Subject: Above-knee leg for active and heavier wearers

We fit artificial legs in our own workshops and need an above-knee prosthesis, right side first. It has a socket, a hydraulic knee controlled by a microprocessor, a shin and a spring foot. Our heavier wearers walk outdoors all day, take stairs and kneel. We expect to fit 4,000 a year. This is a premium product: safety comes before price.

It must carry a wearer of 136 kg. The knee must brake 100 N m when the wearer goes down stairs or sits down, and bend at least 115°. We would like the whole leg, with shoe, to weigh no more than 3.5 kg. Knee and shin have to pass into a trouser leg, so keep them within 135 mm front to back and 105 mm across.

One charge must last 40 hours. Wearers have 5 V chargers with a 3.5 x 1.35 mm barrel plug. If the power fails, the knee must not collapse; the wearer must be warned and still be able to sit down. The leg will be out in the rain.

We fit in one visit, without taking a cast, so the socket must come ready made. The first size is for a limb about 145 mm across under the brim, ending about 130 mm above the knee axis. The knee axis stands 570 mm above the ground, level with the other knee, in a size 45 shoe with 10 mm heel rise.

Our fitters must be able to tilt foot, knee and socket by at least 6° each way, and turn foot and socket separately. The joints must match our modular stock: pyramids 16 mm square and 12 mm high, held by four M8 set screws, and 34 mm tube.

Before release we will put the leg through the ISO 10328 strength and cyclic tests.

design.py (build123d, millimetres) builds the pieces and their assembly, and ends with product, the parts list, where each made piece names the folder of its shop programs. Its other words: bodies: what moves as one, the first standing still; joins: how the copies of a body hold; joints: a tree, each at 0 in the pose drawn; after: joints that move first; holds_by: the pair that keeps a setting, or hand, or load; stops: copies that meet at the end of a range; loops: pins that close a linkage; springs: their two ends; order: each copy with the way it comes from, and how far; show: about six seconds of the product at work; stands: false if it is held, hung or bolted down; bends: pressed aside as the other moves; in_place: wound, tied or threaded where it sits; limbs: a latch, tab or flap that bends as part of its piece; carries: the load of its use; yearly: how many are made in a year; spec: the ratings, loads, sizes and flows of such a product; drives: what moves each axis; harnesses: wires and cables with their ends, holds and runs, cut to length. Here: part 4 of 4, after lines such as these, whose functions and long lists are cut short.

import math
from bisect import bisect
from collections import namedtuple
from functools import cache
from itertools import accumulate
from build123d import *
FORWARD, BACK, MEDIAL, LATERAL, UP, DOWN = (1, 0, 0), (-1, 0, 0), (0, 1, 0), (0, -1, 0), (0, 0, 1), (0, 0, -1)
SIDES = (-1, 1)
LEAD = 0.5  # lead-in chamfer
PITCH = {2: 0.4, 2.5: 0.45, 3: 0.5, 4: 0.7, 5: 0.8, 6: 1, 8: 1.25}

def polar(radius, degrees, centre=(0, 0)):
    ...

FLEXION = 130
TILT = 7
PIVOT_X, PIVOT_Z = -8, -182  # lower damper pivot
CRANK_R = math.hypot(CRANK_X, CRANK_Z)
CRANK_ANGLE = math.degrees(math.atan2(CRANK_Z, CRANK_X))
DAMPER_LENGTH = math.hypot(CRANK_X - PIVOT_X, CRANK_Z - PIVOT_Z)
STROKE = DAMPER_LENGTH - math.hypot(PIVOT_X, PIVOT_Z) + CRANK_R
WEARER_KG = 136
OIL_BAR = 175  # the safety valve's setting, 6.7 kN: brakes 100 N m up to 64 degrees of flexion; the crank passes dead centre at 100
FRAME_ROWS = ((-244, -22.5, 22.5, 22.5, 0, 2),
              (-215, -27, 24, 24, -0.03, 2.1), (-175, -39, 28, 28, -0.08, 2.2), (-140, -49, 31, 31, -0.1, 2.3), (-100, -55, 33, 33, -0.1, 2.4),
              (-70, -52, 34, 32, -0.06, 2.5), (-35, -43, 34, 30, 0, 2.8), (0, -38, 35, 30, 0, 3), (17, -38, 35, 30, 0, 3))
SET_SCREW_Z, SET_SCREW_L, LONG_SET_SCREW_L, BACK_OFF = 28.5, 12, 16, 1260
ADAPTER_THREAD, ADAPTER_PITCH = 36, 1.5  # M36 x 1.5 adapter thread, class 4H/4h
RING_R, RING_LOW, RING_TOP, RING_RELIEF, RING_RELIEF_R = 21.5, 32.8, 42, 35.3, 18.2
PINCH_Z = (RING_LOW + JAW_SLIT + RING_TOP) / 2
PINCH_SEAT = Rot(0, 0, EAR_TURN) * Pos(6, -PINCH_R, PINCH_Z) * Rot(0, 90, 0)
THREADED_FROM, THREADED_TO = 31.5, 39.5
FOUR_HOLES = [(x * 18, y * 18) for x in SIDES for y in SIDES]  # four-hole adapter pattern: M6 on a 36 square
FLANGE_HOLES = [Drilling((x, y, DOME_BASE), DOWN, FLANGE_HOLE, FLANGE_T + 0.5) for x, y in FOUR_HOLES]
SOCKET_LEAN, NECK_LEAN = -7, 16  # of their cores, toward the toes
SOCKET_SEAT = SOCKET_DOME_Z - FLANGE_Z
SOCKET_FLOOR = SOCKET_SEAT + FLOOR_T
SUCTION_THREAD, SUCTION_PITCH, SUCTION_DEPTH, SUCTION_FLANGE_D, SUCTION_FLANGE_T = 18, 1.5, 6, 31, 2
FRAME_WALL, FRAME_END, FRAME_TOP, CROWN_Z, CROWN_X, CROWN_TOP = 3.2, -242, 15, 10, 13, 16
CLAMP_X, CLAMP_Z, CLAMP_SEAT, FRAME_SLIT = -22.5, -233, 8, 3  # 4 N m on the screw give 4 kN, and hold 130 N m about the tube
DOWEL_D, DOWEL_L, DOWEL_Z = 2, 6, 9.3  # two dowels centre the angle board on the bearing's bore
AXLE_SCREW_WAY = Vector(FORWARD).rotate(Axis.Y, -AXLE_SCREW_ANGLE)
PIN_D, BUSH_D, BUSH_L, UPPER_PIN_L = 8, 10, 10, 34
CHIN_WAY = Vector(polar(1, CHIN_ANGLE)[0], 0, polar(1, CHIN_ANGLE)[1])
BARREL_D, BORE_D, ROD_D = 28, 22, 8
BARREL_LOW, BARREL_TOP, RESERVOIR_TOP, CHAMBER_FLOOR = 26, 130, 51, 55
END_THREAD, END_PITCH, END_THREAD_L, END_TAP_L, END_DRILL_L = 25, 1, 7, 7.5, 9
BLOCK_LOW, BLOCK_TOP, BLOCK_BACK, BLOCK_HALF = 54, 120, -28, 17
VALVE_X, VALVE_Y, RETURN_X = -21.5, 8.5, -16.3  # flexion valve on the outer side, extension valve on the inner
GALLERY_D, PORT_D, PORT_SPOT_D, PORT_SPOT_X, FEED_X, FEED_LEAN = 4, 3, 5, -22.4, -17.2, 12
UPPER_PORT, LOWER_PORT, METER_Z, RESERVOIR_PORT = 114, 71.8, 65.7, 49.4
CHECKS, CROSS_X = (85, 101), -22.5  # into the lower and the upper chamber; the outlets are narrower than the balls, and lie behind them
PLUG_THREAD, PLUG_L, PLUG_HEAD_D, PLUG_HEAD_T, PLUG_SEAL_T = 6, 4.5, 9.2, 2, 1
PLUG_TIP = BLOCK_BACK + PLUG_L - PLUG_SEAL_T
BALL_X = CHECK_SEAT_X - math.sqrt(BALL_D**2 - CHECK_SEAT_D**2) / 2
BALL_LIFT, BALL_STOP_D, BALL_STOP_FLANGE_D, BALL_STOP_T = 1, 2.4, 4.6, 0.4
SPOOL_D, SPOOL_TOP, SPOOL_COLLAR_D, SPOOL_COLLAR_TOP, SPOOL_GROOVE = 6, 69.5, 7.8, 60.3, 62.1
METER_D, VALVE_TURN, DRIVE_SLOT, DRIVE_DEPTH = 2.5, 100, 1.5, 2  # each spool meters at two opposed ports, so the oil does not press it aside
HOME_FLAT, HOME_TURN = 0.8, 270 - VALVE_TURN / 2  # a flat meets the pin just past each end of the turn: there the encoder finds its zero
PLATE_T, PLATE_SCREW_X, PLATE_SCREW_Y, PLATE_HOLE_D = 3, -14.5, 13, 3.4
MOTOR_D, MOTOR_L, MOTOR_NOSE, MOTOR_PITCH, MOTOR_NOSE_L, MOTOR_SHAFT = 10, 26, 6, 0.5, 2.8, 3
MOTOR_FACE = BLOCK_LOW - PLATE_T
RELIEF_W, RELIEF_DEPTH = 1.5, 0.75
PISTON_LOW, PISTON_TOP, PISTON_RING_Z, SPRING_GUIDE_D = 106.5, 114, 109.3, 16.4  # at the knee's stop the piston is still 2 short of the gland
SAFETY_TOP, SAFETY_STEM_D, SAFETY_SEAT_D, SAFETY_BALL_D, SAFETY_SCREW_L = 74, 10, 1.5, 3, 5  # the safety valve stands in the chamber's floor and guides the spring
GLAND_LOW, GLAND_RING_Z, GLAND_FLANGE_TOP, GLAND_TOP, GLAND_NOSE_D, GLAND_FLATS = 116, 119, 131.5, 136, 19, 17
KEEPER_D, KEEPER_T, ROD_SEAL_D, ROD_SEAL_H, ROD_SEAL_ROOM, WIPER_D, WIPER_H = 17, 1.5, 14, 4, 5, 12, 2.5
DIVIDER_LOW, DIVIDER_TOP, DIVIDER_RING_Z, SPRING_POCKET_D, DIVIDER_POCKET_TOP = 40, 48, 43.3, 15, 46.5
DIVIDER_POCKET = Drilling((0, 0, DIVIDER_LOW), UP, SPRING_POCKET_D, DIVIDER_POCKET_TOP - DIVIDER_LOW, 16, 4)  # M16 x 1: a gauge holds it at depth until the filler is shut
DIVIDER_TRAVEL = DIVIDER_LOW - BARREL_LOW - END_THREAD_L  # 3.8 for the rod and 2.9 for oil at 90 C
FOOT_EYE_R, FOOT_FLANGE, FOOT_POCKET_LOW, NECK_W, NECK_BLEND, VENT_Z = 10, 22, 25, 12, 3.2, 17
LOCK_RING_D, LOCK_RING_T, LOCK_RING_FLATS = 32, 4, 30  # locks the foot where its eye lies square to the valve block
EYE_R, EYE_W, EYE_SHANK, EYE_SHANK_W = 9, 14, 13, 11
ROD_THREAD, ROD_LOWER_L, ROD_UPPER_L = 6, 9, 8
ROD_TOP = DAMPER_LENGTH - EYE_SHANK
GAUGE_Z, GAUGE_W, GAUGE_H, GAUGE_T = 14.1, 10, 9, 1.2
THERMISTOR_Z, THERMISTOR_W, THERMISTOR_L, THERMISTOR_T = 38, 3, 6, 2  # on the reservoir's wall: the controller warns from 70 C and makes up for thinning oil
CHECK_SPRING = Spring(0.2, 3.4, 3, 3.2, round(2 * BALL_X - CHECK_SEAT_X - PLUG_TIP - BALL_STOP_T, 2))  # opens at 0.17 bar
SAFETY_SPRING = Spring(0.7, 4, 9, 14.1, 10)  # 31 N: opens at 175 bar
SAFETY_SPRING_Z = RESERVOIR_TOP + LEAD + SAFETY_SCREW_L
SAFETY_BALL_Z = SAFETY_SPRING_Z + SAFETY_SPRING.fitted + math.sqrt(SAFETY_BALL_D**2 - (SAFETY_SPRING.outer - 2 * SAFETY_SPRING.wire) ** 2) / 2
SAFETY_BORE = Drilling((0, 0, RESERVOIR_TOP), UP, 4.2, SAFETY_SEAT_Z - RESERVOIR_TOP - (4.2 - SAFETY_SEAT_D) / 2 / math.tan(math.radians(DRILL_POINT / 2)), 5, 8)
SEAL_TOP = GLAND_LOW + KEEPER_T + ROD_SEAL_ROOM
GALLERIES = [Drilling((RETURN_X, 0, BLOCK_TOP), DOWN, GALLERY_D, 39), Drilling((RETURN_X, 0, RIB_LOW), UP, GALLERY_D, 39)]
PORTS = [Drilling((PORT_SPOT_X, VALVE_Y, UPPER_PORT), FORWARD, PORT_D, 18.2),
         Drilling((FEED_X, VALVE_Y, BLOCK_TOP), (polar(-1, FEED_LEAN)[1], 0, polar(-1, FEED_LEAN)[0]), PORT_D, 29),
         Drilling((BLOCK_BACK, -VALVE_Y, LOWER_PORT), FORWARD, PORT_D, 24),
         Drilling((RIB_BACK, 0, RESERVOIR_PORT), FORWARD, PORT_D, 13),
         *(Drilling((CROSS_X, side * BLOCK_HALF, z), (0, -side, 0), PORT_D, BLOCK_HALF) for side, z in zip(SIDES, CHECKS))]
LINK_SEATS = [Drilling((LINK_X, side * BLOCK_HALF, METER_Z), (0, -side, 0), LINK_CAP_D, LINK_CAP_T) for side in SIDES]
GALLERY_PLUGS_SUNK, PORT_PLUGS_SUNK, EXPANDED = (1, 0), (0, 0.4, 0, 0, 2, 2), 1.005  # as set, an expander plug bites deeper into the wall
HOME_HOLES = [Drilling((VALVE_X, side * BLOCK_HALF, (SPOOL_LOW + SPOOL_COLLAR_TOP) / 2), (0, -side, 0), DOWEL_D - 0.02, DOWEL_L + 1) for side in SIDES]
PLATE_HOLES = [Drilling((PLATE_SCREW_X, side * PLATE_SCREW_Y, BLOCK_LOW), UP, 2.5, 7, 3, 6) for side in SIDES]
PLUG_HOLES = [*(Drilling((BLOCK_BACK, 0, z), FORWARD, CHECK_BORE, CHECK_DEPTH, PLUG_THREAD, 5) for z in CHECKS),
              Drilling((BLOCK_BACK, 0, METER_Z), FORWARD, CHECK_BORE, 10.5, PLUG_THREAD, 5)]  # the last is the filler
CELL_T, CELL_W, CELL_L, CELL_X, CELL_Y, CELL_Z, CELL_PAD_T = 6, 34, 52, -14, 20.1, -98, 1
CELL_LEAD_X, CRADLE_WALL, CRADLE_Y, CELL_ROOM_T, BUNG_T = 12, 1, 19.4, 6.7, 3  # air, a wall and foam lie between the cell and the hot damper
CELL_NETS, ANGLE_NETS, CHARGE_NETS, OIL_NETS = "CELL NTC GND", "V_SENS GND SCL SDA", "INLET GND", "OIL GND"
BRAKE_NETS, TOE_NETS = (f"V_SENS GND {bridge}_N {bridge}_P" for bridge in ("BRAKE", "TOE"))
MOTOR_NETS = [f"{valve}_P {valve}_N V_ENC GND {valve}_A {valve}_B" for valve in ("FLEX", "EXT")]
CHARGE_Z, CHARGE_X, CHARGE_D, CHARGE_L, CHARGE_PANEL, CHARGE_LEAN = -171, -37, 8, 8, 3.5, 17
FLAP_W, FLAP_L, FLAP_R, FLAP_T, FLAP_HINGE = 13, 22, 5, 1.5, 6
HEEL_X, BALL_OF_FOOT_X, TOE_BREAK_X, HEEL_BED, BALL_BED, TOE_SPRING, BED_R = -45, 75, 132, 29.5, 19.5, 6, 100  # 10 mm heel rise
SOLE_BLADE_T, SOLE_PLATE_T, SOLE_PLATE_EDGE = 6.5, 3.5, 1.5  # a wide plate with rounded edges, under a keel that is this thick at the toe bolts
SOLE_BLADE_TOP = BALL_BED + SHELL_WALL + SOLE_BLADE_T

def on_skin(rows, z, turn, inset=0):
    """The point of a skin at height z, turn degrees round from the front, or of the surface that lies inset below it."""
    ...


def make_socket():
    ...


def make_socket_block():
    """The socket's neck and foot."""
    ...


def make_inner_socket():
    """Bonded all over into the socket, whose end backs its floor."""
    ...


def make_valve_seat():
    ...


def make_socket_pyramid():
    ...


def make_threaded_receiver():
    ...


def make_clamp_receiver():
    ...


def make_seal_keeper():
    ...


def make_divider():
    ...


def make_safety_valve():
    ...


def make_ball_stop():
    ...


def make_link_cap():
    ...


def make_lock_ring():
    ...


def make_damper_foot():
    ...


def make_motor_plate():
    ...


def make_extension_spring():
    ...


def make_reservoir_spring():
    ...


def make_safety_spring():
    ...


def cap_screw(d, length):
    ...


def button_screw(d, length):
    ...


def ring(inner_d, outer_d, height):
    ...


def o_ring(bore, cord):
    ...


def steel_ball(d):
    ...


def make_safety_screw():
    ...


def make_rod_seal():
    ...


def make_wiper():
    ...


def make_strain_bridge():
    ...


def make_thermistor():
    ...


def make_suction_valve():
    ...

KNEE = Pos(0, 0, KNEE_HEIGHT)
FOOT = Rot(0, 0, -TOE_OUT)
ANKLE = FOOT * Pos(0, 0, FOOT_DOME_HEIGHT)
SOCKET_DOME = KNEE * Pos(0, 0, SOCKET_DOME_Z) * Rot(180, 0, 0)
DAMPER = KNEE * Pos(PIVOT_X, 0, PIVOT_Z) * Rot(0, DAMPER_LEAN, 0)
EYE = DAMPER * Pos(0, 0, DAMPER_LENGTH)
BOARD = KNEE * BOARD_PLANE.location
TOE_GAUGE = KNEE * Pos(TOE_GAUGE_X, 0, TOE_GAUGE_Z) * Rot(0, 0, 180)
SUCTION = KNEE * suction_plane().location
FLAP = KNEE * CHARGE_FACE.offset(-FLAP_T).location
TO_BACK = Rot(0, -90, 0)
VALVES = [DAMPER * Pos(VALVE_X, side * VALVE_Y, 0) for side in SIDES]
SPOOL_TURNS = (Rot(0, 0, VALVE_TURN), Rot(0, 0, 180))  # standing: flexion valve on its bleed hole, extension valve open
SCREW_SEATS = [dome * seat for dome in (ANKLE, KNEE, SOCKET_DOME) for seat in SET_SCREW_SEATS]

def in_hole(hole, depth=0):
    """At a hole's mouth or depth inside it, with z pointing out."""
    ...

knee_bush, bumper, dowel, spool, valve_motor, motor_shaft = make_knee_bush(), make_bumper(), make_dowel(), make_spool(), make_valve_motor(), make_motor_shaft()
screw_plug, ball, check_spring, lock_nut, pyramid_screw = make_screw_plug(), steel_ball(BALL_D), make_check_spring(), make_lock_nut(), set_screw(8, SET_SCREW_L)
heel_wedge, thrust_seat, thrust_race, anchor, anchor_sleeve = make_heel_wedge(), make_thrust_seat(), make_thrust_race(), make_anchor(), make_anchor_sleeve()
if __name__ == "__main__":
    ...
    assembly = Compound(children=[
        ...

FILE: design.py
        DAMPER * Pos(0, 0, GLAND_LOW) * make_seal_keeper(),  # Seal keeper-1
        DAMPER * Pos(0, 0, SEAL_TOP) * Rot(180, 0, 0) * make_rod_seal(),  # Rod seal-1
        DAMPER * Pos(0, 0, GLAND_TOP - WIPER_H) * make_wiper(),  # Wiper-1
        DAMPER * Pos(0, 0, GLAND_RING_Z) * o_ring(20, 1.5),  # Gland O-ring-1
        *[DAMPER * Pos(0, 0, z) * o_ring(19, 1.5) for z in (PISTON_RING_Z, DIVIDER_RING_Z)],  # Bore O-ring
        DAMPER * Pos(0, 0, CHAMBER_FLOOR) * make_extension_spring(),  # Extension spring-1
        DAMPER * make_divider(),  # Divider-1
        DAMPER * Pos(0, 0, FOOT_POCKET_LOW) * make_reservoir_spring(),  # Reservoir spring-1
        DAMPER * make_damper_foot(),  # Damper foot-1
        DAMPER * Pos(0, 0, BARREL_LOW - LOCK_RING_T) * make_lock_ring(),  # Lock ring-1
        DAMPER * Pos(0, -BARREL_D / 2 - THERMISTOR_T, THERMISTOR_Z) * make_thermistor(),  # Thermistor-1
        DAMPER * Pos(NECK_W / 2, 0, GAUGE_Z) * make_strain_bridge(),  # Strain bridge-1
        TOE_GAUGE * make_strain_bridge(),  # Strain bridge-2
        *[DAMPER * in_hole(hole, GALLERY_D + sunk) * ring(0, GALLERY_D * EXPANDED, GALLERY_D) for hole, sunk in zip(GALLERIES, GALLERY_PLUGS_SUNK)],  # Gallery plug
        *[DAMPER * in_hole(hole, PORT_D + sunk) * ring(0, PORT_D * EXPANDED, PORT_D) for hole, sunk in zip(PORTS, PORT_PLUGS_SUNK)],  # Port plug
        *[DAMPER * Pos(BALL_X, 0, z) * TO_BACK * ball for z in CHECKS],  # Check ball
        *[DAMPER * Pos(PLUG_TIP + BALL_STOP_T, 0, z) * Rot(0, 90, 0) * check_spring for z in CHECKS],  # Check spring
        *[DAMPER * Pos(PLUG_TIP, 0, z) * Rot(0, 90, 0) * make_ball_stop() for z in CHECKS],  # Ball stop
        *[DAMPER * in_hole(hole) * Rot(180, 0, 0) * make_link_cap() for hole in LINK_SEATS],  # Link cap
        DAMPER * make_safety_valve(),  # Safety valve-1
        DAMPER * Pos(0, 0, SAFETY_BALL_Z) * steel_ball(SAFETY_BALL_D),  # Safety ball-1
        DAMPER * Pos(0, 0, SAFETY_SPRING_Z) * make_safety_spring(),  # Safety spring-1
        DAMPER * in_hole(SAFETY_BORE, LEAD) * make_safety_screw(),  # Safety screw-1
        *[DAMPER * in_hole(hole) * ring(PLUG_THREAD + 0.2, PLUG_HEAD_D, PLUG_SEAL_T) for hole in PLUG_HOLES],  # Plug seal
        *[DAMPER * in_hole(hole, -PLUG_SEAL_T) * screw_plug for hole in PLUG_HOLES],  # Screw plug
        *[valve * turn * spool for valve, turn in zip(VALVES, SPOOL_TURNS)],  # Spool
        *[valve * Pos(0, 0, SPOOL_GROOVE) * o_ring(4.2, 1) for valve in VALVES],  # Spool O-ring
        *[valve * Pos(0, 0, BLOCK_LOW) * thrust_seat for valve in VALVES],  # Thrust seat
        *[valve * Pos(0, 0, BLOCK_LOW) * thrust_race for valve in VALVES],  # Thrust race
        *[DAMPER * in_hole(hole, DOWEL_L) * dowel for hole in HOME_HOLES],  # Home pin
        DAMPER * Pos(0, 0, MOTOR_FACE) * make_motor_plate(),  # Motor plate-1
        *[DAMPER * in_hole(hole, -PLATE_T) * cap_screw(3, 8) for hole in PLATE_HOLES],  # Plate screw
        *[valve * Pos(0, 0, MOTOR_FACE) * valve_motor for valve in VALVES],  # Valve motor
        *[valve * turn * Rot(0, 0, HOME_TURN) * Pos(0, 0, MOTOR_FACE) * motor_shaft for valve, turn in zip(VALVES, SPOOL_TURNS)],  # Motor shaft
        KNEE * make_clamp_receiver(),  # Clamp receiver-1
        KNEE * PINCH_SEAT * cap_screw(4, 16),  # Pinch screw-1
        SOCKET_DOME * make_threaded_receiver(),  # Threaded receiver-1
        SOCKET_DOME * make_socket_pyramid(),  # Socket pyramid-1
        *[KNEE * Pos(x, 0, SOCKET_FLOOR) * anchor for x, _ in FOUR_HOLES[::2]],  # Anchor
        *[KNEE * Pos(x, y, SOCKET_SEAT) * anchor_sleeve for x, y in FOUR_HOLES],  # Anchor sleeve
        *[SOCKET_DOME * in_hole(hole) * button_screw(6, 16) for hole in FLANGE_HOLES],  # Anchor screw
        KNEE * make_socket_block(),  # Socket block-1
        KNEE * make_socket(),  # Socket-1
        KNEE * make_inner_socket(),  # Inner socket-1
        SUCTION * make_valve_seat(),  # Valve seat-1
        SUCTION * Pos(0, 0, SUCTION_FLANGE_T) * make_suction_valve(),  # Suction valve-1
    ])


# ---- Product
def point(place, x=0, y=0, z=0):
    return [round(v, 4) for v in (place * Pos(x, y, z)).position]


def way(place, x=0, y=0, z=1):
    return [round(v, 6) for v in (place * Pos(x, y, z)).position - place.position]


def copies(name, count):
    return [f"{name}-{k + 1}" for k in range(count)]


def made(material, finish, *names, **more):
    return {name: {"folder": name.lower().replace(" ", "_"), "material": material, "finish": finish, **more} for name in names}


def bought(name, material, finish, grams, *threads):
    return {"bought": name, "material": material, "finish": finish, "grams": grams, **({"threads": list(threads)} if threads else {})}


def thread(male, d, pitch, low, high):
    return {"male": male, "d": d, "pitch": pitch, "from": [0, 0, low], "to": [0, 0, high]}


def put(names, source=None, travel=20):
    return {"put": [names] if isinstance(names, str) else names, **({"from": list(source), "travel": travel} if source else {})}


def from_each_side(name, travel=20):
    return [put(f"{name}-{k + 1}", (0, side, 0), travel) for k, side in enumerate(SIDES)]


ALONG_DAMPER, DOWN_DAMPER, BEHIND_DAMPER = way(DAMPER), way(DAMPER, z=-1), way(DAMPER, -1, 0, 0)
SET_SCREWS = ["Long set screw-1", *copies("Set screw", 11)]
SCREW_JOINTS = [f"{dome} screw {k + 1}" for dome in ("foot", "knee", "socket") for k in range(4)]
VALVE_NAMES = ("flexion valve", "extension valve")
LOCKED, STANCE = 40, 55  # degrees of the flexion valve: it bleeds up to 28, and its ports start to open at 51
CHECK_NAMES = ("lower check", "upper check")
GEARMOTOR = "coreless DC motor 10 mm, 3.7 V, 0.8 A and 1.45 mNm stalled, with planetary gearbox 100:1 and magnetic encoder, 190 rpm"
THRUST_BEARING = "thrust ball bearing F3-8M, 3 x 8 x 3.5"
SENSOR_WIRES = (("orange", 0.01), ("black", 0.01), ("yellow", 0.001), ("white", 0.001))
SHOE = "laced trainer shoe, right, size 45"


def alignment(k, name, on, moves, dome, pyramid_copy):
    """A pyramid joint. In use its four screws lock it; it tilts and lifts off only once they are backed out"""
    return {"name": name, "type": "ball", "on": on, "moves": moves, "at": point(dome), "axis": UP, "range": {"tilt": [-TILT, TILT], "lean": [-TILT, TILT], "turn": [-3, 3]},
            "after": {joint: BACK_OFF for joint in SCREW_JOINTS[4 * k:4 * k + 4]}, "lifts_off": True, "holds_by": [SET_SCREWS[4 * k + 2], pyramid_copy]}


def bent(degrees):
    """The knee at an angle."""
    stroke = DAMPER_LENGTH - math.dist(polar(CRANK_R, CRANK_ANGLE + degrees), (PIVOT_X, PIVOT_Z))
    return {"knee": degrees, "reservoir": round(abs(stroke) * (ROD_D / BORE_D) ** 2, 1)}


def screw_in(k):
    return [put(SET_SCREWS[n], way(SCREW_SEATS[n]), 15) for n in range(4 * k, 4 * k + 4)]


def lead(copy, place, at, out):
    return {"on": copy, "by": "lead", "at": point(place, *at), "out": way(place, *out), "pitch": 0.9, "row": MEDIAL if copy != "Cell-1" else FORWARD}


def wires(nets, plug, first_pin, unit, *kinds):
    return [[net, f"{plug}.{first_pin + k}", f"{unit}.{k + 1}", f"AWG30 silicone {colour}", amps] for k, (net, (colour, amps)) in enumerate(zip(nets.split(), kinds))]


def along_wall(z, turn):
    return point(KNEE, *on_skin(FRAME_ROWS, z, turn, FRAME_WALL + 1.2))


def wall_hold(z, turn, rise, step):
    return {"by": "glue", "on": "Frame-1", "after": "@angle sensor", "at": along_wall(z, turn), "along": list((Vector(along_wall(z + rise, turn + step)) - Vector(along_wall(z, turn))).normalized())}


def valve_harness(k, name, ref, **units):
    """A valve motor's leads hang in a slack loop close over the damper's pivot, where it hardly moves. Each further unit has its end, run and wires."""
    loop = [point(KNEE, x, SIDES[k] * 10, z) for x, z in ((10, -166), (PIVOT_X, -169))]
    units = {"motor": (lead(f"Valve motor-{k + 1}", VALVES[k], (2, 0, MOTOR_FACE - MOTOR_L), DOWN), [66, *loop], MOTOR_NETS[k], (("red", 0.8), ("blue", 0.8), *SENSOR_WIRES)), **units}
    harness = {"name": name, "after": "@electronics", "ends": {"board": {"board": "Main board-1", "ref": ref}}, "runs": [], "wires": []}
    for unit, (end, run, nets, kinds) in units.items():
        harness["ends"][unit] = end
        harness["runs"].append({"via": ["board", *run, unit], "cover": "twisted"})
        harness["wires"] += wires(nets, "board", len(harness["wires"]) + 1, unit, *kinds)
    return harness


product = {
    "name": "Above-knee prosthesis with microprocessor hydraulic knee",
    "yearly": 4000,
    "pieces": {
        **made("PA6-GF30", "#1d1d20 plastic", "Socket", "Socket block"),
        **made("PA6", "#d9dcd2 plastic", "Inner socket"),
        **made("TPU", "#57514f plastic", "Cover"),
        **made("ASA", "#86775f plastic", "Shield"),
        **made("ASA", "#3c3a3b plastic", "Closure", "Axle cap", "Frame crown", "Charge housing"),
        **made("ASA", "#6b6360 plastic", "Head shell"),
        **made("ASA", "black plastic", "Trim cap"),
        **made("PA6", "#c9c6a4 plastic", "Flexion stop"),
        **made("PA6-GF30", "black plastic", "Carrier", "Board lid"),
        **made("rubber NBR", "black rubber", "Cell cradle"),
        # Stairs at 100 N m put 70 MPa on the frame's cheeks, and 160 N m on the tube as much on its socket. As cast it yields at 90.
        **made("aluminium A356", "#6a6a6c paint", "Frame"),  # the true grade is A356-T6, yield 165: the raw castings go out to a heat treater
        **made("aluminium 7075-T6", "#232326 paint", "Sole blade", "Ankle pad"),
        **made("aluminium 7075-T6", "#9c8c76 paint", "Foot adapter"),
        **made("aluminium 7075-T6", "aluminium", "Tube", "Knee head", "Pivot insert", "Motor plate", "Valve seat", "Anchor", "Anchor sleeve", "Magnet holder", "Safety valve", "Link cap"),
        **made("aluminium 7075-T6", "aluminium", "Divider", threads=[thread(False, DIVIDER_POCKET.thread, END_PITCH, DIVIDER_LOW, DIVIDER_LOW + DIVIDER_POCKET.thread_depth)]),
        **made("aluminium 7075-T6", "aluminium", "Lock ring", threads=[thread(False, END_THREAD, END_PITCH, 0, LOCK_RING_T)]),
        **made("aluminium 7075-T6", "aluminium", "Cylinder", threads=[thread(False, END_THREAD, END_PITCH, z, z + END_TAP_L) for z in (BARREL_LOW, BARREL_TOP - END_TAP_L)]),
        **made("aluminium 7075-T6", "aluminium", "Gland", threads=[thread(True, END_THREAD, END_PITCH, BARREL_TOP - END_THREAD_L, BARREL_TOP - RELIEF_W)]),
        **made("aluminium 7075-T6", "aluminium", "Damper foot", threads=[thread(True, END_THREAD, END_PITCH, FOOT_FLANGE, BARREL_LOW + END_THREAD_L)]),
        # Upper blades, pyramids and receivers are Ti-6Al-4V, annealed.
        **made("titanium grade 5", "#232326 paint", "Outer blade", "Inner blade"),
        **made("titanium grade 5", "titanium", "Knee pyramid", "Foot pyramid", "Socket pyramid", "Tube receiver"),
        **made("titanium grade 5", "#77787b titanium", "Threaded receiver", threads=[thread(True, ADAPTER_THREAD, ADAPTER_PITCH, THREADED_FROM, THREADED_TO)]),
        **made("titanium grade 5", "#77787b titanium", "Clamp receiver", threads=[thread(False, ADAPTER_THREAD, ADAPTER_PITCH, RING_RELIEF, RING_TOP)]),
        **made("aluminium 7075-T6", "aluminium", "Rod eye", threads=[thread(False, ROD_THREAD, 1, -EYE_SHANK, -PIN_D / 2)]),
        **made("alloy steel 42CrMo4", "chrome", "Rod", threads=[thread(True, ROD_THREAD, 1, ROD_TOP + RELIEF_W, ROD_TOP + ROD_UPPER_L), thread(True, ROD_THREAD, 1, PISTON_TOP - ROD_LOWER_L, PISTON_TOP - RELIEF_W)]),
        **made("alloy steel 42CrMo4", "chrome", "Lower pin"),
        **made("stainless steel 420", "stainless steel", "Axle", "Upper pin", "Spool"),
        **made("stainless steel 304", "stainless steel", "Blade spacer", "Toe spacer"),
        **made("stainless steel 303", "stainless steel", "Seal keeper", "Ball stop"),
        **made("phosphor bronze", "bronze", "Piston", threads=[thread(False, ROD_THREAD, 1, PISTON_LOW - 2, PISTON_TOP)]),
        **made("spring steel", "spring steel", "Extension spring", "Reservoir spring", "Check spring", "Safety spring"),
        **made("rubber NBR", "black rubber", "Bumper"),  # 90 Shore A, as are the O-rings
        **made("rubber NR", "black rubber", "Heel wedge"),  # 85 Shore A, so that they bear the heel strike before the blades meet
        **made("rubber NBR", "#3c3a3b rubber", "Gasket", "Charge flap", "Pin cap", "Cell bung"),
        **made("foam", "dark grey foam", "Cell pad"),
        **made("TPU", "#d2a583 rubber", "Foot shell"),
        **made("FR4", "green", "Main board", "Angle board"),
        "Set screw": {"bought": "ISO4026 M8x12", "finish": "stainless steel"},
        "Long set screw": {"bought": "ISO4026 M8x16", "finish": "stainless steel"},
        "Eye screw": {"bought": "ISO4026 M4x5", "finish": "stainless steel"},
        "Axle screw": {"bought": "ISO4026 M5x20", "finish": "stainless steel"},
        "Pinch screw": {"bought": "ISO4762 M4x16"},
        "Tube clamp screw": {"bought": "ISO4762 M5x20", "finish": "stainless steel"},
        "Ankle bolt": {"bought": "ISO4762 M6x30 12.9 zinc flake with thread lock"},  # tightened crosswise to 15 N m
        "Plate screw": {"bought": "ISO4762 M3x8"},
        "Pivot screw": {"bought": "ISO7380 M5x10", "finish": "stainless steel"},
        "Anchor screw": {"bought": "ISO7380 M6x16"},
        "Shell screw": {"bought": "ISO7380 M3x10", "finish": "stainless steel"},
        "Carrier screw": {"bought": "ISO7380 M3x6"},
        "Toe bolt": {"bought": "ISO10642 M5x30 10.9"},
        "Toe washer": {"bought": "ISO7089 M5"},
        "Toe nut": {"bought": "ISO7040 M5"},  # class 10, tightened to 8 N m on faces free of paint
        "Check ball": {"bought": "BALL 4"},
        "Safety ball": {"bought": "BALL 3"},
        "Home pin": {"bought": "ISO2338 2x6"},
        "Sensor dowel": {"bought": "ISO2338 2x6", "finish": "stainless steel"},

        "Magnet": {"bought": "MAGNET 6x2.5"},  # magnetised across its diameter
        "Bore O-ring": {"bought": "ORING 19x1.5", "material": "rubber NBR"},
        "Gland O-ring": {"bought": "ORING 20x1.5", "material": "rubber NBR"},
        "Spool O-ring": {"bought": "ORING 4.2x1", "material": "rubber NBR"},
        "Stop screw": bought("countersunk socket screw DIN 7991 M2.5x6", "stainless steel", "stainless steel", 0.3, thread(True, 2.5, PITCH[2.5], -6, -1.1)),
        "Lid screw": bought("countersunk thread-forming socket screw for plastics 2 x 8", "steel", "zinc steel", 0.2, thread(True, 2, -0.8, -8, -0.9)),
        "Screw plug": bought("screw plug M6, hexagon socket 3, 250 bar", "stainless steel", "stainless steel", 1.8, thread(True, PLUG_THREAD, PITCH[PLUG_THREAD], -PLUG_L, 0)),
        "Safety screw": bought("hollow lock screw M5 x 5, hexagon 2.5 right through", "stainless steel", "stainless steel", 0.4, thread(True, 5, PITCH[5], -SAFETY_SCREW_L, 0)),
        "Plug seal": bought("bonded seal 6.2 x 9.2 x 1, nitrile, 400 bar", "steel with nitrile lip", "zinc steel", 0.2),
        "Gallery plug": bought("expander sealing plug 4 x 4, 350 bar", "stainless steel", "stainless steel", 0.4),
        "Port plug": bought("expander sealing plug 3 x 3, 350 bar", "stainless steel", "stainless steel", 0.2),
        "Knee bush": bought("flanged composite bush 12 x 14 x 9, flange 20", "mild steel strip with sintered bronze and PTFE lining", "tin-plated steel", 3.96),
        "Bush": bought("wrapped composite bush 8 x 10 x 10", "mild steel strip with sintered bronze and PTFE lining", "tin-plated steel", 2.1),
        "Pivot bush": bought("wrapped composite bush 12 x 14 x 10", "mild steel strip with sintered bronze and PTFE lining", "tin-plated steel", 3),
        "Rod seal": bought("hydraulic rod seal 8 x 14 x 4, polyurethane u-cup, 400 bar", "polyurethane 93 shore a", "blue", 0.4),
        "Wiper": bought("rod wiper seal 8 x 12 x 2.5", "rubber NBR", "black rubber", 0.2),
        "Grommet": bought("rubber sleeve grommet 2 x 6.2 x 4", "rubber NBR", "black rubber", 0.1),
        "Thrust seat": bought(THRUST_BEARING, "bearing steel 100Cr6", "bright steel", 0.4),
        "Thrust race": bought(THRUST_BEARING, "bearing steel 100Cr6", "bright steel", 0.5),
        "Sound vent": bought("self-adhesive waterproof acoustic membrane 5 x 0.2", "fabric", "white fabric", 0.01),
        "Valve motor": bought(GEARMOTOR, "steel", "nickel", 12, thread(True, MOTOR_NOSE, MOTOR_PITCH, 0, MOTOR_NOSE_L)),
        "Motor shaft": bought(GEARMOTOR, "steel", "bright steel", 0.5),
        "Strain bridge": bought("strain gauge full bridge 1000 ohm, potted, with leads", "epoxy", "#b06a1e plastic", 0.2),
        "Thermistor": bought("NTC thermistor 10 k, potted, 3 x 6 x 2, with leads", "epoxy", "black plastic", 0.1),
        "Cell": bought("lithium pouch cell 603450, 3.7 V, 1.2 Ah, 6 x 34 x 52, with protection board and thermistor", "cell in aluminium foil", "aluminium", 22),
        "Potting": bought("neutral-cure silicone potting compound, peelable", "silicone", "grey rubber", 0.7),
        "Charge socket": bought("sealed DC barrel socket 3.5 x 1.35, short body, 5 V 1 A", "PA6", "black plastic", 1),
        "Suction valve": bought("one-way socket suction valve M18 x 1.5 with release button and seal", "acetal (POM)", "light grey plastic", 6, thread(True, SUCTION_THREAD, SUCTION_PITCH, -SUCTION_DEPTH - 1, 0)),
        "Sock": bought("ankle sock, size 45", "fabric", "#1b1b1e fabric", 18),
        "Shoe upper": bought(SHOE, "fabric", "#2b2c32 fabric", 85),
        "Shoe collar": bought(SHOE, "fabric", "#2b2c32 fabric", 10),
        "Shoe tongue": bought(SHOE, "fabric", "#2b2c32 fabric", 10),
        "Shoe lace": bought(SHOE, "fabric", "#2b2c32 fabric", 5),
        "Shoe sole": bought(SHOE, "foam", "#333336 foam", 170),
    },
    "bodies": {
        "foot": ["Sole blade-1"],
        "pylon": ["Tube receiver-1", "Tube-1"],
        "shin": ["Frame-1", "Frame crown-1", "Tube clamp screw-1", *copies("Knee bush", 2), *copies("Bumper", 2), *copies("Sensor dowel", 2), *copies("Axle cap", 2),
                 *copies("Pivot insert", 2), "Lower pin-1", *copies("Pivot screw", 2), "Carrier-1", *copies("Carrier screw", 2), "Main board-1", "Gasket-1", *copies("Potting", 2), "Board lid-1", "Sound vent-1",
                 *copies("Lid screw", 4), "Angle board-1", "Strain bridge-2", "Grommet-1", "Cell cradle-1", "Cell pad-1", "Cell-1", "Cell bung-1", "Charge housing-1", "Charge socket-1", "Charge flap-1", "Cover-1", "Shield-1", "Closure-1"],
        "knee head": ["Knee head-1", "Knee pyramid-1", "Head shell-1", *copies("Shell screw", 2), *copies("Flexion stop", 2), *copies("Stop screw", 2), "Axle-1", "Magnet-1",
                      *copies("Bush", 2), *copies("Pin cap", 2), "Axle screw-1", "Magnet holder-1"],
        "lower receiver": ["Clamp receiver-1", "Pinch screw-1"],
        "upper receiver": ["Threaded receiver-1"],
        "socket": ["Socket pyramid-1", *copies("Anchor", 2), *copies("Anchor sleeve", 4), *copies("Anchor screw", 4), "Socket block-1", "Socket-1", "Inner socket-1", "Valve seat-1", "Suction valve-1"],
        "cylinder": ["Cylinder-1", "Gland-1", "Seal keeper-1", "Rod seal-1", "Wiper-1", "Pivot bush-1", "Bush-3", "Gland O-ring-1", "Extension spring-1", "Reservoir spring-1", "Damper foot-1",
                     "Strain bridge-1", *copies("Gallery plug", len(GALLERIES)), *copies("Port plug", len(PORTS)), *copies("Check spring", 2), *copies("Screw plug", 3), *copies("Plug seal", 3),
                     *copies("Thrust seat", 2), *copies("Home pin", 2), "Motor plate-1", *copies("Plate screw", 2), *copies("Valve motor", 2),
                     *copies("Ball stop", 2), *copies("Link cap", 2), "Safety valve-1", "Safety spring-1", "Safety screw-1", "Lock ring-1", "Thermistor-1"],
        "rod": ["Rod-1", "Piston-1", "Bore O-ring-1", "Rod eye-1", "Eye screw-1", "Upper pin-1"],
        "divider": ["Divider-1", "Bore O-ring-2"],
        "safety ball": ["Safety ball-1"],
        **{name: [f"Spool-{k + 1}", f"Spool O-ring-{k + 1}", f"Thrust race-{k + 1}", f"Motor shaft-{k + 1}"] for k, name in enumerate(VALVE_NAMES)},
        **{name: [f"Check ball-{k + 1}"] for k, name in enumerate(CHECK_NAMES)},
        **{name: [copy] for name, copy in zip(SCREW_JOINTS, SET_SCREWS)},
    },
    # Every metal thread but the oil plugs' and the toe nuts' has threadlocker, which also seals the piston's.
    "joins": [
        *[[copy, "Sole blade-1", "glue"] for copy in copies("Heel wedge", 2)],  # on bare metal; the outer blade only rests on them, and lifts off at push-off
        ["Foot shell-1", "Sole blade-1", "snap"], ["Trim cap-1", "Foot adapter-1", "glue"], ["Tube-1", "Tube receiver-1", "glue"],
        *[[copy, "Frame-1", "press"] for copy in (*copies("Knee bush", 2), *copies("Sensor dowel", 2), "Grommet-1")],
        *[[copy, "Frame-1", "glue"] for copy in (*copies("Axle cap", 2), *copies("Bumper", 2), "Frame crown-1", "Cell cradle-1", "Charge housing-1", "Strain bridge-2")],
        ["Angle board-1", "Axle cap-1", "glue"], ["Cell pad-1", "Cell cradle-1", "glue"], ["Cell bung-1", "Cell cradle-1", "press"],
        *[[copy, "Main board-1", "glue"] for copy in ("Carrier-1", *copies("Potting", 2))],  # the board is bedded in silicone
        ["Sound vent-1", "Board lid-1", "glue"], ["Charge socket-1", "Charge housing-1", "glue"], ["Charge flap-1", "Charge housing-1", "glue"],  # the flap only above its hinge
        ["Cover-1", "Axle cap-1", "snap"], ["Cover-1", "Axle cap-2", "snap"], ["Shield-1", "Cover-1", "snap"], ["Closure-1", "Cover-1", "snap"],
        *[[copy, "Knee head-1", "press"] for copy in ("Knee pyramid-1", *copies("Bush", 2), *copies("Pin cap", 2))],
        ["Magnet-1", "Magnet holder-1", "glue"], ["Magnet holder-1", "Axle-1", "glue"], ["Pivot bush-1", "Damper foot-1", "press"], ["Strain bridge-1", "Damper foot-1", "glue"], ["Thermistor-1", "Cylinder-1", "glue"],
        *[[copy, "Gland-1", "press"] for copy in ("Bush-3", "Seal keeper-1", "Wiper-1")],
        *[[copy, "Cylinder-1", "press"] for copy in (*copies("Gallery plug", len(GALLERIES)), *copies("Port plug", len(PORTS)), *copies("Home pin", 2), *copies("Link cap", 2), "Safety valve-1")],
        *[[copy, "Socket block-1", "glue"] for copy in (*copies("Anchor", 2), *copies("Anchor sleeve", 4), "Socket-1")],
        ["Inner socket-1", "Socket-1", "glue"], ["Valve seat-1", "Socket-1", "glue"], ["Valve seat-1", "Inner socket-1", "glue"],
    ],
    "joints": [
        alignment(0, "foot pyramid", "foot", "pylon", ANKLE, "Foot pyramid-1"),
        {"name": "toe-out", "type": "hinge", "on": "pylon", "moves": "shin", "at": point(KNEE, z=CLAMP_Z), "axis": UP, "holds_by": ["Frame-1", "Tube-1"]},
        {"name": "knee", "type": "hinge", "on": "shin", "moves": "knee head", "at": point(KNEE), "axis": LATERAL, "range": [0, FLEXION], "holds_by": "load"},
        alignment(1, "knee pyramid", "knee head", "lower receiver", KNEE, "Knee pyramid-1"),
        {"name": "socket rotation", "type": "screw", "on": "lower receiver", "moves": "upper receiver", "at": point(KNEE, z=PINCH_Z), "axis": UP, "pitch": ADAPTER_PITCH,
         "range": [-180, 180], "holds_by": ["Clamp receiver-1", "Threaded receiver-1"]},  # the range for setting: there is no stop, and unclamped it screws right off
        alignment(2, "socket pyramid", "upper receiver", "socket", SOCKET_DOME, "Socket pyramid-1"),
        {"name": "damper pivot", "type": "hinge", "on": "shin", "moves": "cylinder", "at": point(DAMPER), "axis": MEDIAL},
        {"name": "piston", "type": "slide", "on": "cylinder", "moves": "rod", "at": point(DAMPER, z=GLAND_LOW), "axis": DOWN_DAMPER, "range": [0, math.ceil(10 * STROKE) / 10]},
        {"name": "reservoir", "type": "slide", "on": "cylinder", "moves": "divider", "at": point(DAMPER, z=DIVIDER_RING_Z), "axis": DOWN_DAMPER, "range": [0, DIVIDER_TRAVEL], "holds_by": "load"},
        *[{"name": name, "type": "hinge", "on": "cylinder", "moves": name, "at": point(valve, z=METER_Z), "axis": axis, "range": [0, VALVE_TURN]}
          for name, valve, axis in zip(VALVE_NAMES, VALVES, (DOWN_DAMPER, ALONG_DAMPER))],
        *[{"name": name, "type": "slide", "on": "cylinder", "moves": name, "at": point(DAMPER, BALL_X, 0, z), "axis": BEHIND_DAMPER, "range": [0, BALL_LIFT], "holds_by": "load"} for name, z in zip(CHECK_NAMES, CHECKS)],
        {"name": "safety valve", "type": "slide", "on": "cylinder", "moves": "safety ball", "at": point(DAMPER, z=SAFETY_BALL_Z), "axis": DOWN_DAMPER, "range": [0, 0.3], "holds_by": "load"},
        *[{"name": name, "type": "screw", "on": ("pylon", "lower receiver", "upper receiver")[k // 4], "moves": name, "at": point(seat), "axis": way(seat), "pitch": PITCH[8], "range": [0, BACK_OFF]}
          for k, (name, seat) in enumerate(zip(SCREW_JOINTS, SCREW_SEATS))],
    ],
    "limbs": [{"name": "charge flap", "of": "Charge flap-1", "box": [[-FLAP_W, -FLAP_L, -1], [FLAP_W, FLAP_HINGE, FLAP_T + 1]], "at": point(FLAP, 0, FLAP_HINGE, FLAP_T), "axis": way(FLAP, -1, 0, 0), "range": [0, 110]}],
    "loops": [{"between": ["rod", "knee head"], "at": point(EYE), "axis": MEDIAL}],
    "stops": [{"joint": "knee", "at": 0, "between": ["Knee head-1", "Frame-1"]}, {"joint": "knee", "at": FLEXION, "between": ["Flexion stop-1", "Frame-1"]}],
    "bends": [[copy, "Knee head-1"] for copy in copies("Bumper", 2)],
    "springs": [
        {"copy": "Extension spring-1", "from": ["cylinder", point(DAMPER, z=CHAMBER_FLOOR)], "to": ["rod", point(DAMPER, z=PISTON_LOW)]},
        {"copy": "Reservoir spring-1", "from": ["cylinder", point(DAMPER, z=FOOT_POCKET_LOW)], "to": ["divider", point(DAMPER, z=DIVIDER_POCKET_TOP)]},
        *[{"copy": f"Check spring-{k + 1}", "from": ["cylinder", point(DAMPER, PLUG_TIP + BALL_STOP_T, 0, z)], "to": [CHECK_NAMES[k], point(DAMPER, PLUG_TIP + BALL_STOP_T + CHECK_SPRING.fitted, 0, z)]}
          for k, z in enumerate(CHECKS)],
        {"copy": "Safety spring-1", "from": ["cylinder", point(DAMPER, z=SAFETY_SPRING_Z)], "to": ["safety ball", point(DAMPER, z=SAFETY_SPRING_Z + SAFETY_SPRING.fitted)]},
    ],
    # The wearer's thigh moves the knee; the controller drives only the two valves, one at a time. They need 0.015 N m in walking and 0.03 at full pressure.
    "drives": [{"joint": name, "by": [f"Valve motor-{k + 1}", f"Motor shaft-{k + 1}"], "rated": 0.04, "peak": 0.09, "speed": 650} for k, name in enumerate(VALVE_NAMES)],
    # Rails. CELL and VBAT, 3.7 V, 1 A peak: from the cell by J1 and a 1.5 A fuse to the motor bridges and the vibration motor. +3V3: from U6 to processor and
    # inertial unit, 4 mA. V_SENS, 16 mA: through Q2 to angle sensor and strain bridges, off at rest. V_ENC, 20 mA: through Q3 to the encoders, only while a valve turns.
    # VBUS, 5 V, 0.3 A: from the charge socket by J4, a fuse, a reverse diode and Q4, which shuts off from 6 to 20 V, to U3.
    # Flexion motor (0.8 A stalled) and its encoder: U2, J3. Extension motor and its encoder: U7, J4. Bridge on the damper's foot (braking moment): U5, J3.
    # Bridge on the frame (toe load, which releases the swing): U8, J5. Angle sensor: I2C, J2. Thermistors of cell (J1) and oil (J3): processor.
    # 40 hours awake take 0.81 Ah, and 12 000 strides 0.27 Ah.
    # There is no stop button. If cell, fuse or plug fails, the 0.47 F of C12 feed VBAT: at 3.2 V the processor turns the flexion valve to its bleed hole and sounds
    # the alarm, which takes 0.03 of the 0.37 coulomb left above 2.4 V. If the watchdog stops the processor, R12 and C13 make U2 drive the valve there.
    "harnesses": [
        valve_harness(0, "Flexion valve, brake bridge and thermistor", "J3",
                      gauge=(lead("Strain bridge-1", DAMPER, (NECK_W / 2 + GAUGE_T, 0, GAUGE_Z), FORWARD), [35, point(KNEE, 12, -2, -167)], BRAKE_NETS, SENSOR_WIRES),
                      thermistor=({**lead("Thermistor-1", DAMPER, (THERMISTOR_W / 2, -BARREL_D / 2 - THERMISTOR_T / 2, THERMISTOR_Z), FORWARD), "row": UP},
                                  [45, point(KNEE, 14, -13, -162), point(KNEE, 4, -17, -152)], OIL_NETS, (("green", 0.001), ("black", 0.001)))),
        valve_harness(1, "Extension valve and charging", "J4",
                      socket=({**lead("Charge socket-1", KNEE, (CHARGE_X + CHARGE_L, 0, CHARGE_Z), FORWARD), "by": "solder", "pitch": 2.5},
                              [72, point(KNEE, 9, 13, -169), point(KNEE, -8, 15, -171), point(KNEE, -19, 9, -172)], CHARGE_NETS, (("red", 0.3), ("black", 0.3)))),
        {"name": "Toe bridge", "after": "Strain bridge-2",
         "ends": {"board": {"board": "Main board-1", "ref": "J5"}, "gauge": lead("Strain bridge-2", TOE_GAUGE, (GAUGE_T, 0, 0), FORWARD)},
         "runs": [["board", 37, point(KNEE, 21, 0, -45), "gauge"]],
         "wires": wires(TOE_NETS, "board", 1, "gauge", *SENSOR_WIRES)},
        {"name": "Cell", "after": "Cell-1", "holds": {"wall": wall_hold(-36, 35, 0, 5)},
         "ends": {"board": {"board": "Main board-1", "ref": "J1"}, "cell": lead("Cell-1", KNEE, (CELL_X + CELL_LEAD_X, CELL_Y + CELL_T / 2, CELL_Z + CELL_L / 2), UP)},
         "runs": [["board", 41, point(KNEE, 26, 6, -46), "wall", 61, along_wall(-42, 70), "cell"]],
         "wires": wires(CELL_NETS, "board", 1, "cell", ("red", 0.95), ("white", 0.001), ("black", 0.95))},
        {"name": "Angle sensor", "after": "Angle board-1", "holds": {"wall": wall_hold(-36, -35, 0, -5), "cheek": wall_hold(-14, -60, 5, 0)},
         "ends": {"board": {"board": "Main board-1", "ref": "J2", "after": "@angle sensor", "fitted_in_place": True}, "sensor": {"board": "Angle board-1", "ref": "J1", "out": MEDIAL}},
         "runs": [["board", 41, point(KNEE, 26, -6, -46), "wall", 29, "cheek", 22, "sensor"]],
         "wires": wires(ANGLE_NETS, "board", 1, "sensor", *SENSOR_WIRES)},
    ],
    "order": [
        put("Sole blade-1"), *[put(copy, UP) for copy in copies("Heel wedge", 2)], put("Outer blade-1", UP), put("Toe spacer-1", UP), put("Inner blade-1", way(FOOT, 0, 1, 0), 50),
        put(copies("Toe bolt", 2), DOWN, 30), put(copies("Toe washer", 2), UP), put(copies("Toe nut", 2), UP),
        {"put": ["Foot adapter-1"], "path": [way(FOOT, 50, 0, 0)]}, put("Blade spacer-1", way(FOOT, 1, 0, 0), 35),  # the adapter's cheeks guide the spacer
        put("Trim cap-1", UP, 30), put("Ankle pad-1", UP), put("Foot pyramid-1", UP), put(copies("Ankle bolt", 4), DOWN, 45),
        put("Foot shell-1", way(FOOT, 0.6, 0, -0.8), 130), put("Sock-1", way(FOOT, 0.6, 0, -0.8), 170), put([f"Shoe {part}-1" for part in ("upper", "collar", "tongue", "lace", "sole")], way(FOOT, 0.6, 0, -0.8), 170),
        {"group": "gland", "steps": [put("Gland-1"), put("Bush-3", ALONG_DAMPER), put("Wiper-1", ALONG_DAMPER), put("Rod seal-1", DOWN_DAMPER), put("Seal keeper-1", DOWN_DAMPER), put("Gland O-ring-1", DOWN_DAMPER)]},
        {"group": "piston", "steps": [put("Rod-1"), put("Piston-1", DOWN_DAMPER), put("Bore O-ring-1", DOWN_DAMPER)]},
        {"group": "divider", "steps": [put("Divider-1"), put("Bore O-ring-2", ALONG_DAMPER)]},
        *[{"group": name, "steps": [put(f"Spool-{k + 1}"), put(f"Spool O-ring-{k + 1}", ALONG_DAMPER)]} for k, name in enumerate(VALVE_NAMES)],
        {"group": "motors", "steps": [put("Motor plate-1"), *[put([f"Valve motor-{k}", f"Motor shaft-{k}"], DOWN_DAMPER) for k in (1, 2)]]},
        {"group": "safety valve", "steps": [put("Safety valve-1"), *[put(f"Safety {name}-1", DOWN_DAMPER, 25) for name in ("ball", "spring", "screw")]]},  # set on a test pump
        {"group": "damper foot", "steps": [put("Damper foot-1"), put("Pivot bush-1", MEDIAL), put("Lock ring-1", ALONG_DAMPER)]},
        {"group": "damper", "steps": [
            put("Cylinder-1"), *from_each_side("Link cap"), put("@safety valve", ALONG_DAMPER, 85),
            *[put(f"{name}-{k + 1}", way(DAMPER * in_hole(hole)), 15) for name, holes in (("Gallery plug", GALLERIES), ("Port plug", PORTS)) for k, hole in enumerate(holes)],
            *[put(copies(name, 2), BEHIND_DAMPER) for name in ("Check ball", "Check spring", "Ball stop")], put(copies("Plug seal", 3), BEHIND_DAMPER), put(copies("Screw plug", 2), BEHIND_DAMPER),
            *[put(f"@{name}", DOWN_DAMPER, 45) for name in VALVE_NAMES], *from_each_side("Home pin"),
            *[put([f"Thrust seat-{k}", f"Thrust race-{k}"], DOWN_DAMPER, 35) for k in (1, 2)], put("@motors", DOWN_DAMPER, 40), put(copies("Plate screw", 2), DOWN_DAMPER, 40),
            put("Extension spring-1", ALONG_DAMPER, 80), put("@piston", ALONG_DAMPER, 35), put("@gland", ALONG_DAMPER, 65), put("Rod eye-1", ALONG_DAMPER),
            put("@divider", DOWN_DAMPER, 35), put("Screw plug-3", BEHIND_DAMPER),  # filled under vacuum and shut with the divider on its gauge; the spring then charges the oil
            put("Reservoir spring-1", DOWN_DAMPER, 30), put("@damper foot", DOWN_DAMPER), put("Strain bridge-1", way(DAMPER, 1, 0, 0)), put("Thermistor-1", LATERAL)]},
        {"group": "head", "steps": [
            put("Knee head-1"), put("Knee pyramid-1", UP, 30), *from_each_side("Bush"), put("Head shell-1", DOWN, 35), put(copies("Shell screw", 2), CHIN_WAY),
            put(copies("Flexion stop", 2), BACK), put(copies("Stop screw", 2), BACK)]},
        {"group": "electronics", "steps": [put("Carrier-1"), put("Main board-1", way(BOARD)), put("Gasket-1", way(BOARD)), put("Board lid-1", way(BOARD)),
                                           put("Sound vent-1", way(BOARD)), put(copies("Lid screw", 4), way(BOARD, z=-1))]},
        {"group": "works", "steps": [put("@damper"), put("@electronics", FORWARD), {"put": ["Potting-1"], "in_place": "poured"}]},  # plugged together on the bench, and potted upside down
        {"group": "angle sensor", "steps": [put("Axle cap-1"), put("Angle board-1", MEDIAL)]},
        {"group": "cradle", "steps": [put("Cell cradle-1"), {"put": ["Cell pad-1"], "path": [[0, 2, 0], [0, 0, 60]]}]},
        {"group": "axle", "steps": [put("Axle-1"), put("Magnet holder-1", LATERAL), put("Magnet-1", LATERAL)]},
        {"group": "knee", "steps": [
            put("Frame-1"), put("Knee bush-1", MEDIAL, 12), put("Knee bush-2", LATERAL, 12), put(copies("Sensor dowel", 2), LATERAL), put(copies("Bumper", 2), UP, 30),
            {"put": ["@cradle"], "path": [[0, -20, 0], [0, 0, 150]]},
            {"put": ["@works"], "path": [[-5.5, 0, 9.5], [-0.5, 0, 14.5], [-2, 0, 8], [0, 0, 190]]}, put("Lower pin-1", MEDIAL, 60),
            *from_each_side("Pivot insert", 25), *from_each_side("Pivot screw"), put(copies("Carrier screw", 2), BACK, 60),
            put("Charge housing-1", BACK), put("Charge socket-1", BACK), put("Charge flap-1", way(FLAP)), put("Grommet-1", LATERAL), put("@angle sensor", LATERAL),
            put("Strain bridge-2", BACK),  # on a patch that is ground smooth and left bare
            {"put": ["Cell-1"], "path": [[0, 0, 56], [-70, 0, 0]]}, {"put": ["Cell bung-1"], "path": [[0, 0, 8], [-70, 0, 0]]},  # it is changed the same way
            {"put": ["Potting-2"], "in_place": "poured"},  # with the frame upright and its top still open
            put("@head", UP, 45), put("@axle", MEDIAL, 70), put("Axle screw-1", AXLE_SCREW_WAY, 35), put("Axle cap-2", MEDIAL),
            put("Upper pin-1", MEDIAL, 50), put("Eye screw-1", BEHIND_DAMPER), *from_each_side("Pin cap"), put("Frame crown-1", UP, 35),
            put("Tube-1", DOWN, 50), put("Tube receiver-1", DOWN, 25), put("Tube clamp screw-1", MEDIAL, 30),
            put("Cover-1", DOWN, 400), put("Shield-1", FORWARD, 70), put("Closure-1", BACK)]},
        put("@knee", UP, 30), *screw_in(0),
        put("Clamp receiver-1", UP, 25), *screw_in(1), put("Threaded receiver-1", UP), put("Pinch screw-1", way(PINCH_SEAT), 25),
        {"group": "socket", "steps": [put("Socket block-1"), put(copies("Anchor sleeve", 4), DOWN), *[{"put": [f"Anchor-{k + 1}"], "path": [[8 - x, 0, 0], [0, 0, 100]]} for k, (x, _) in enumerate(FOUR_HOLES[::2])],
                                      put("Socket pyramid-1", DOWN, 25), put(copies("Anchor screw", 4), DOWN, 25),
                                      put("Socket-1", UP, 40), put("Inner socket-1", way(Rot(0, SOCKET_LEAN, 0)), 230), put("Valve seat-1", way(SUCTION)), put("Suction valve-1", way(SUCTION))]},
        put("@socket", UP, 25), *screw_in(2),
    ],
    "show": [
        {"move": {**bent(15), "flexion valve": STANCE}, "seconds": 0.6},  # yield at heel strike
        {"move": bent(0), "seconds": 0.5},
        {"move": {"flexion valve": VALVE_TURN}, "seconds": 0.2},  # release for swing
        {"move": {**bent(65), "flexion valve": STANCE}, "seconds": 0.8},
        {"move": {**bent(0), "extension valve": 35}, "seconds": 0.8},
        {"move": {**bent(FLEXION), "extension valve": 0}, "seconds": 1.7},  # kneeling
        {"move": {**bent(0), "flexion valve": 0}, "seconds": 1.4},
    ],
    "carries": [{"on": ["Socket-1"], "newtons": round(WEARER_KG * 9.81)}],
    "stands": False,  # it is worn
    "spec": {
        "grams": 3500,
        "volts": 3.7, "watts": 0.1, "run_hours": 40,
        "loads": [{"in": "Cylinder-1", "bar": OIL_BAR}, {"joint": "knee", "newton_metres": 100},
                  {"on": "Sole blade-1", "newtons": round(WEARER_KG * 9.81), "way": UP, "at": point(FOOT, BALL_OF_FOOT_X, 0, SOLE_BLADE_TOP - SOLE_BLADE_T)}],
        "flows": [{"of": "hydraulic oil", "bar": OIL_BAR, "in": point(DAMPER, *chamber), "out": point(DAMPER, z=RESERVOIR_PORT), "open": {name: opened}, "shut": {name: shut}, "bore": 1.5}
                  for name, chamber, opened, shut in zip(VALVE_NAMES, ((0, 0, LOWER_PORT), (-9, VALVE_Y, UPPER_PORT)), (VALVE_TURN, 0), (LOCKED, VALVE_TURN - LOCKED))],
    },
}
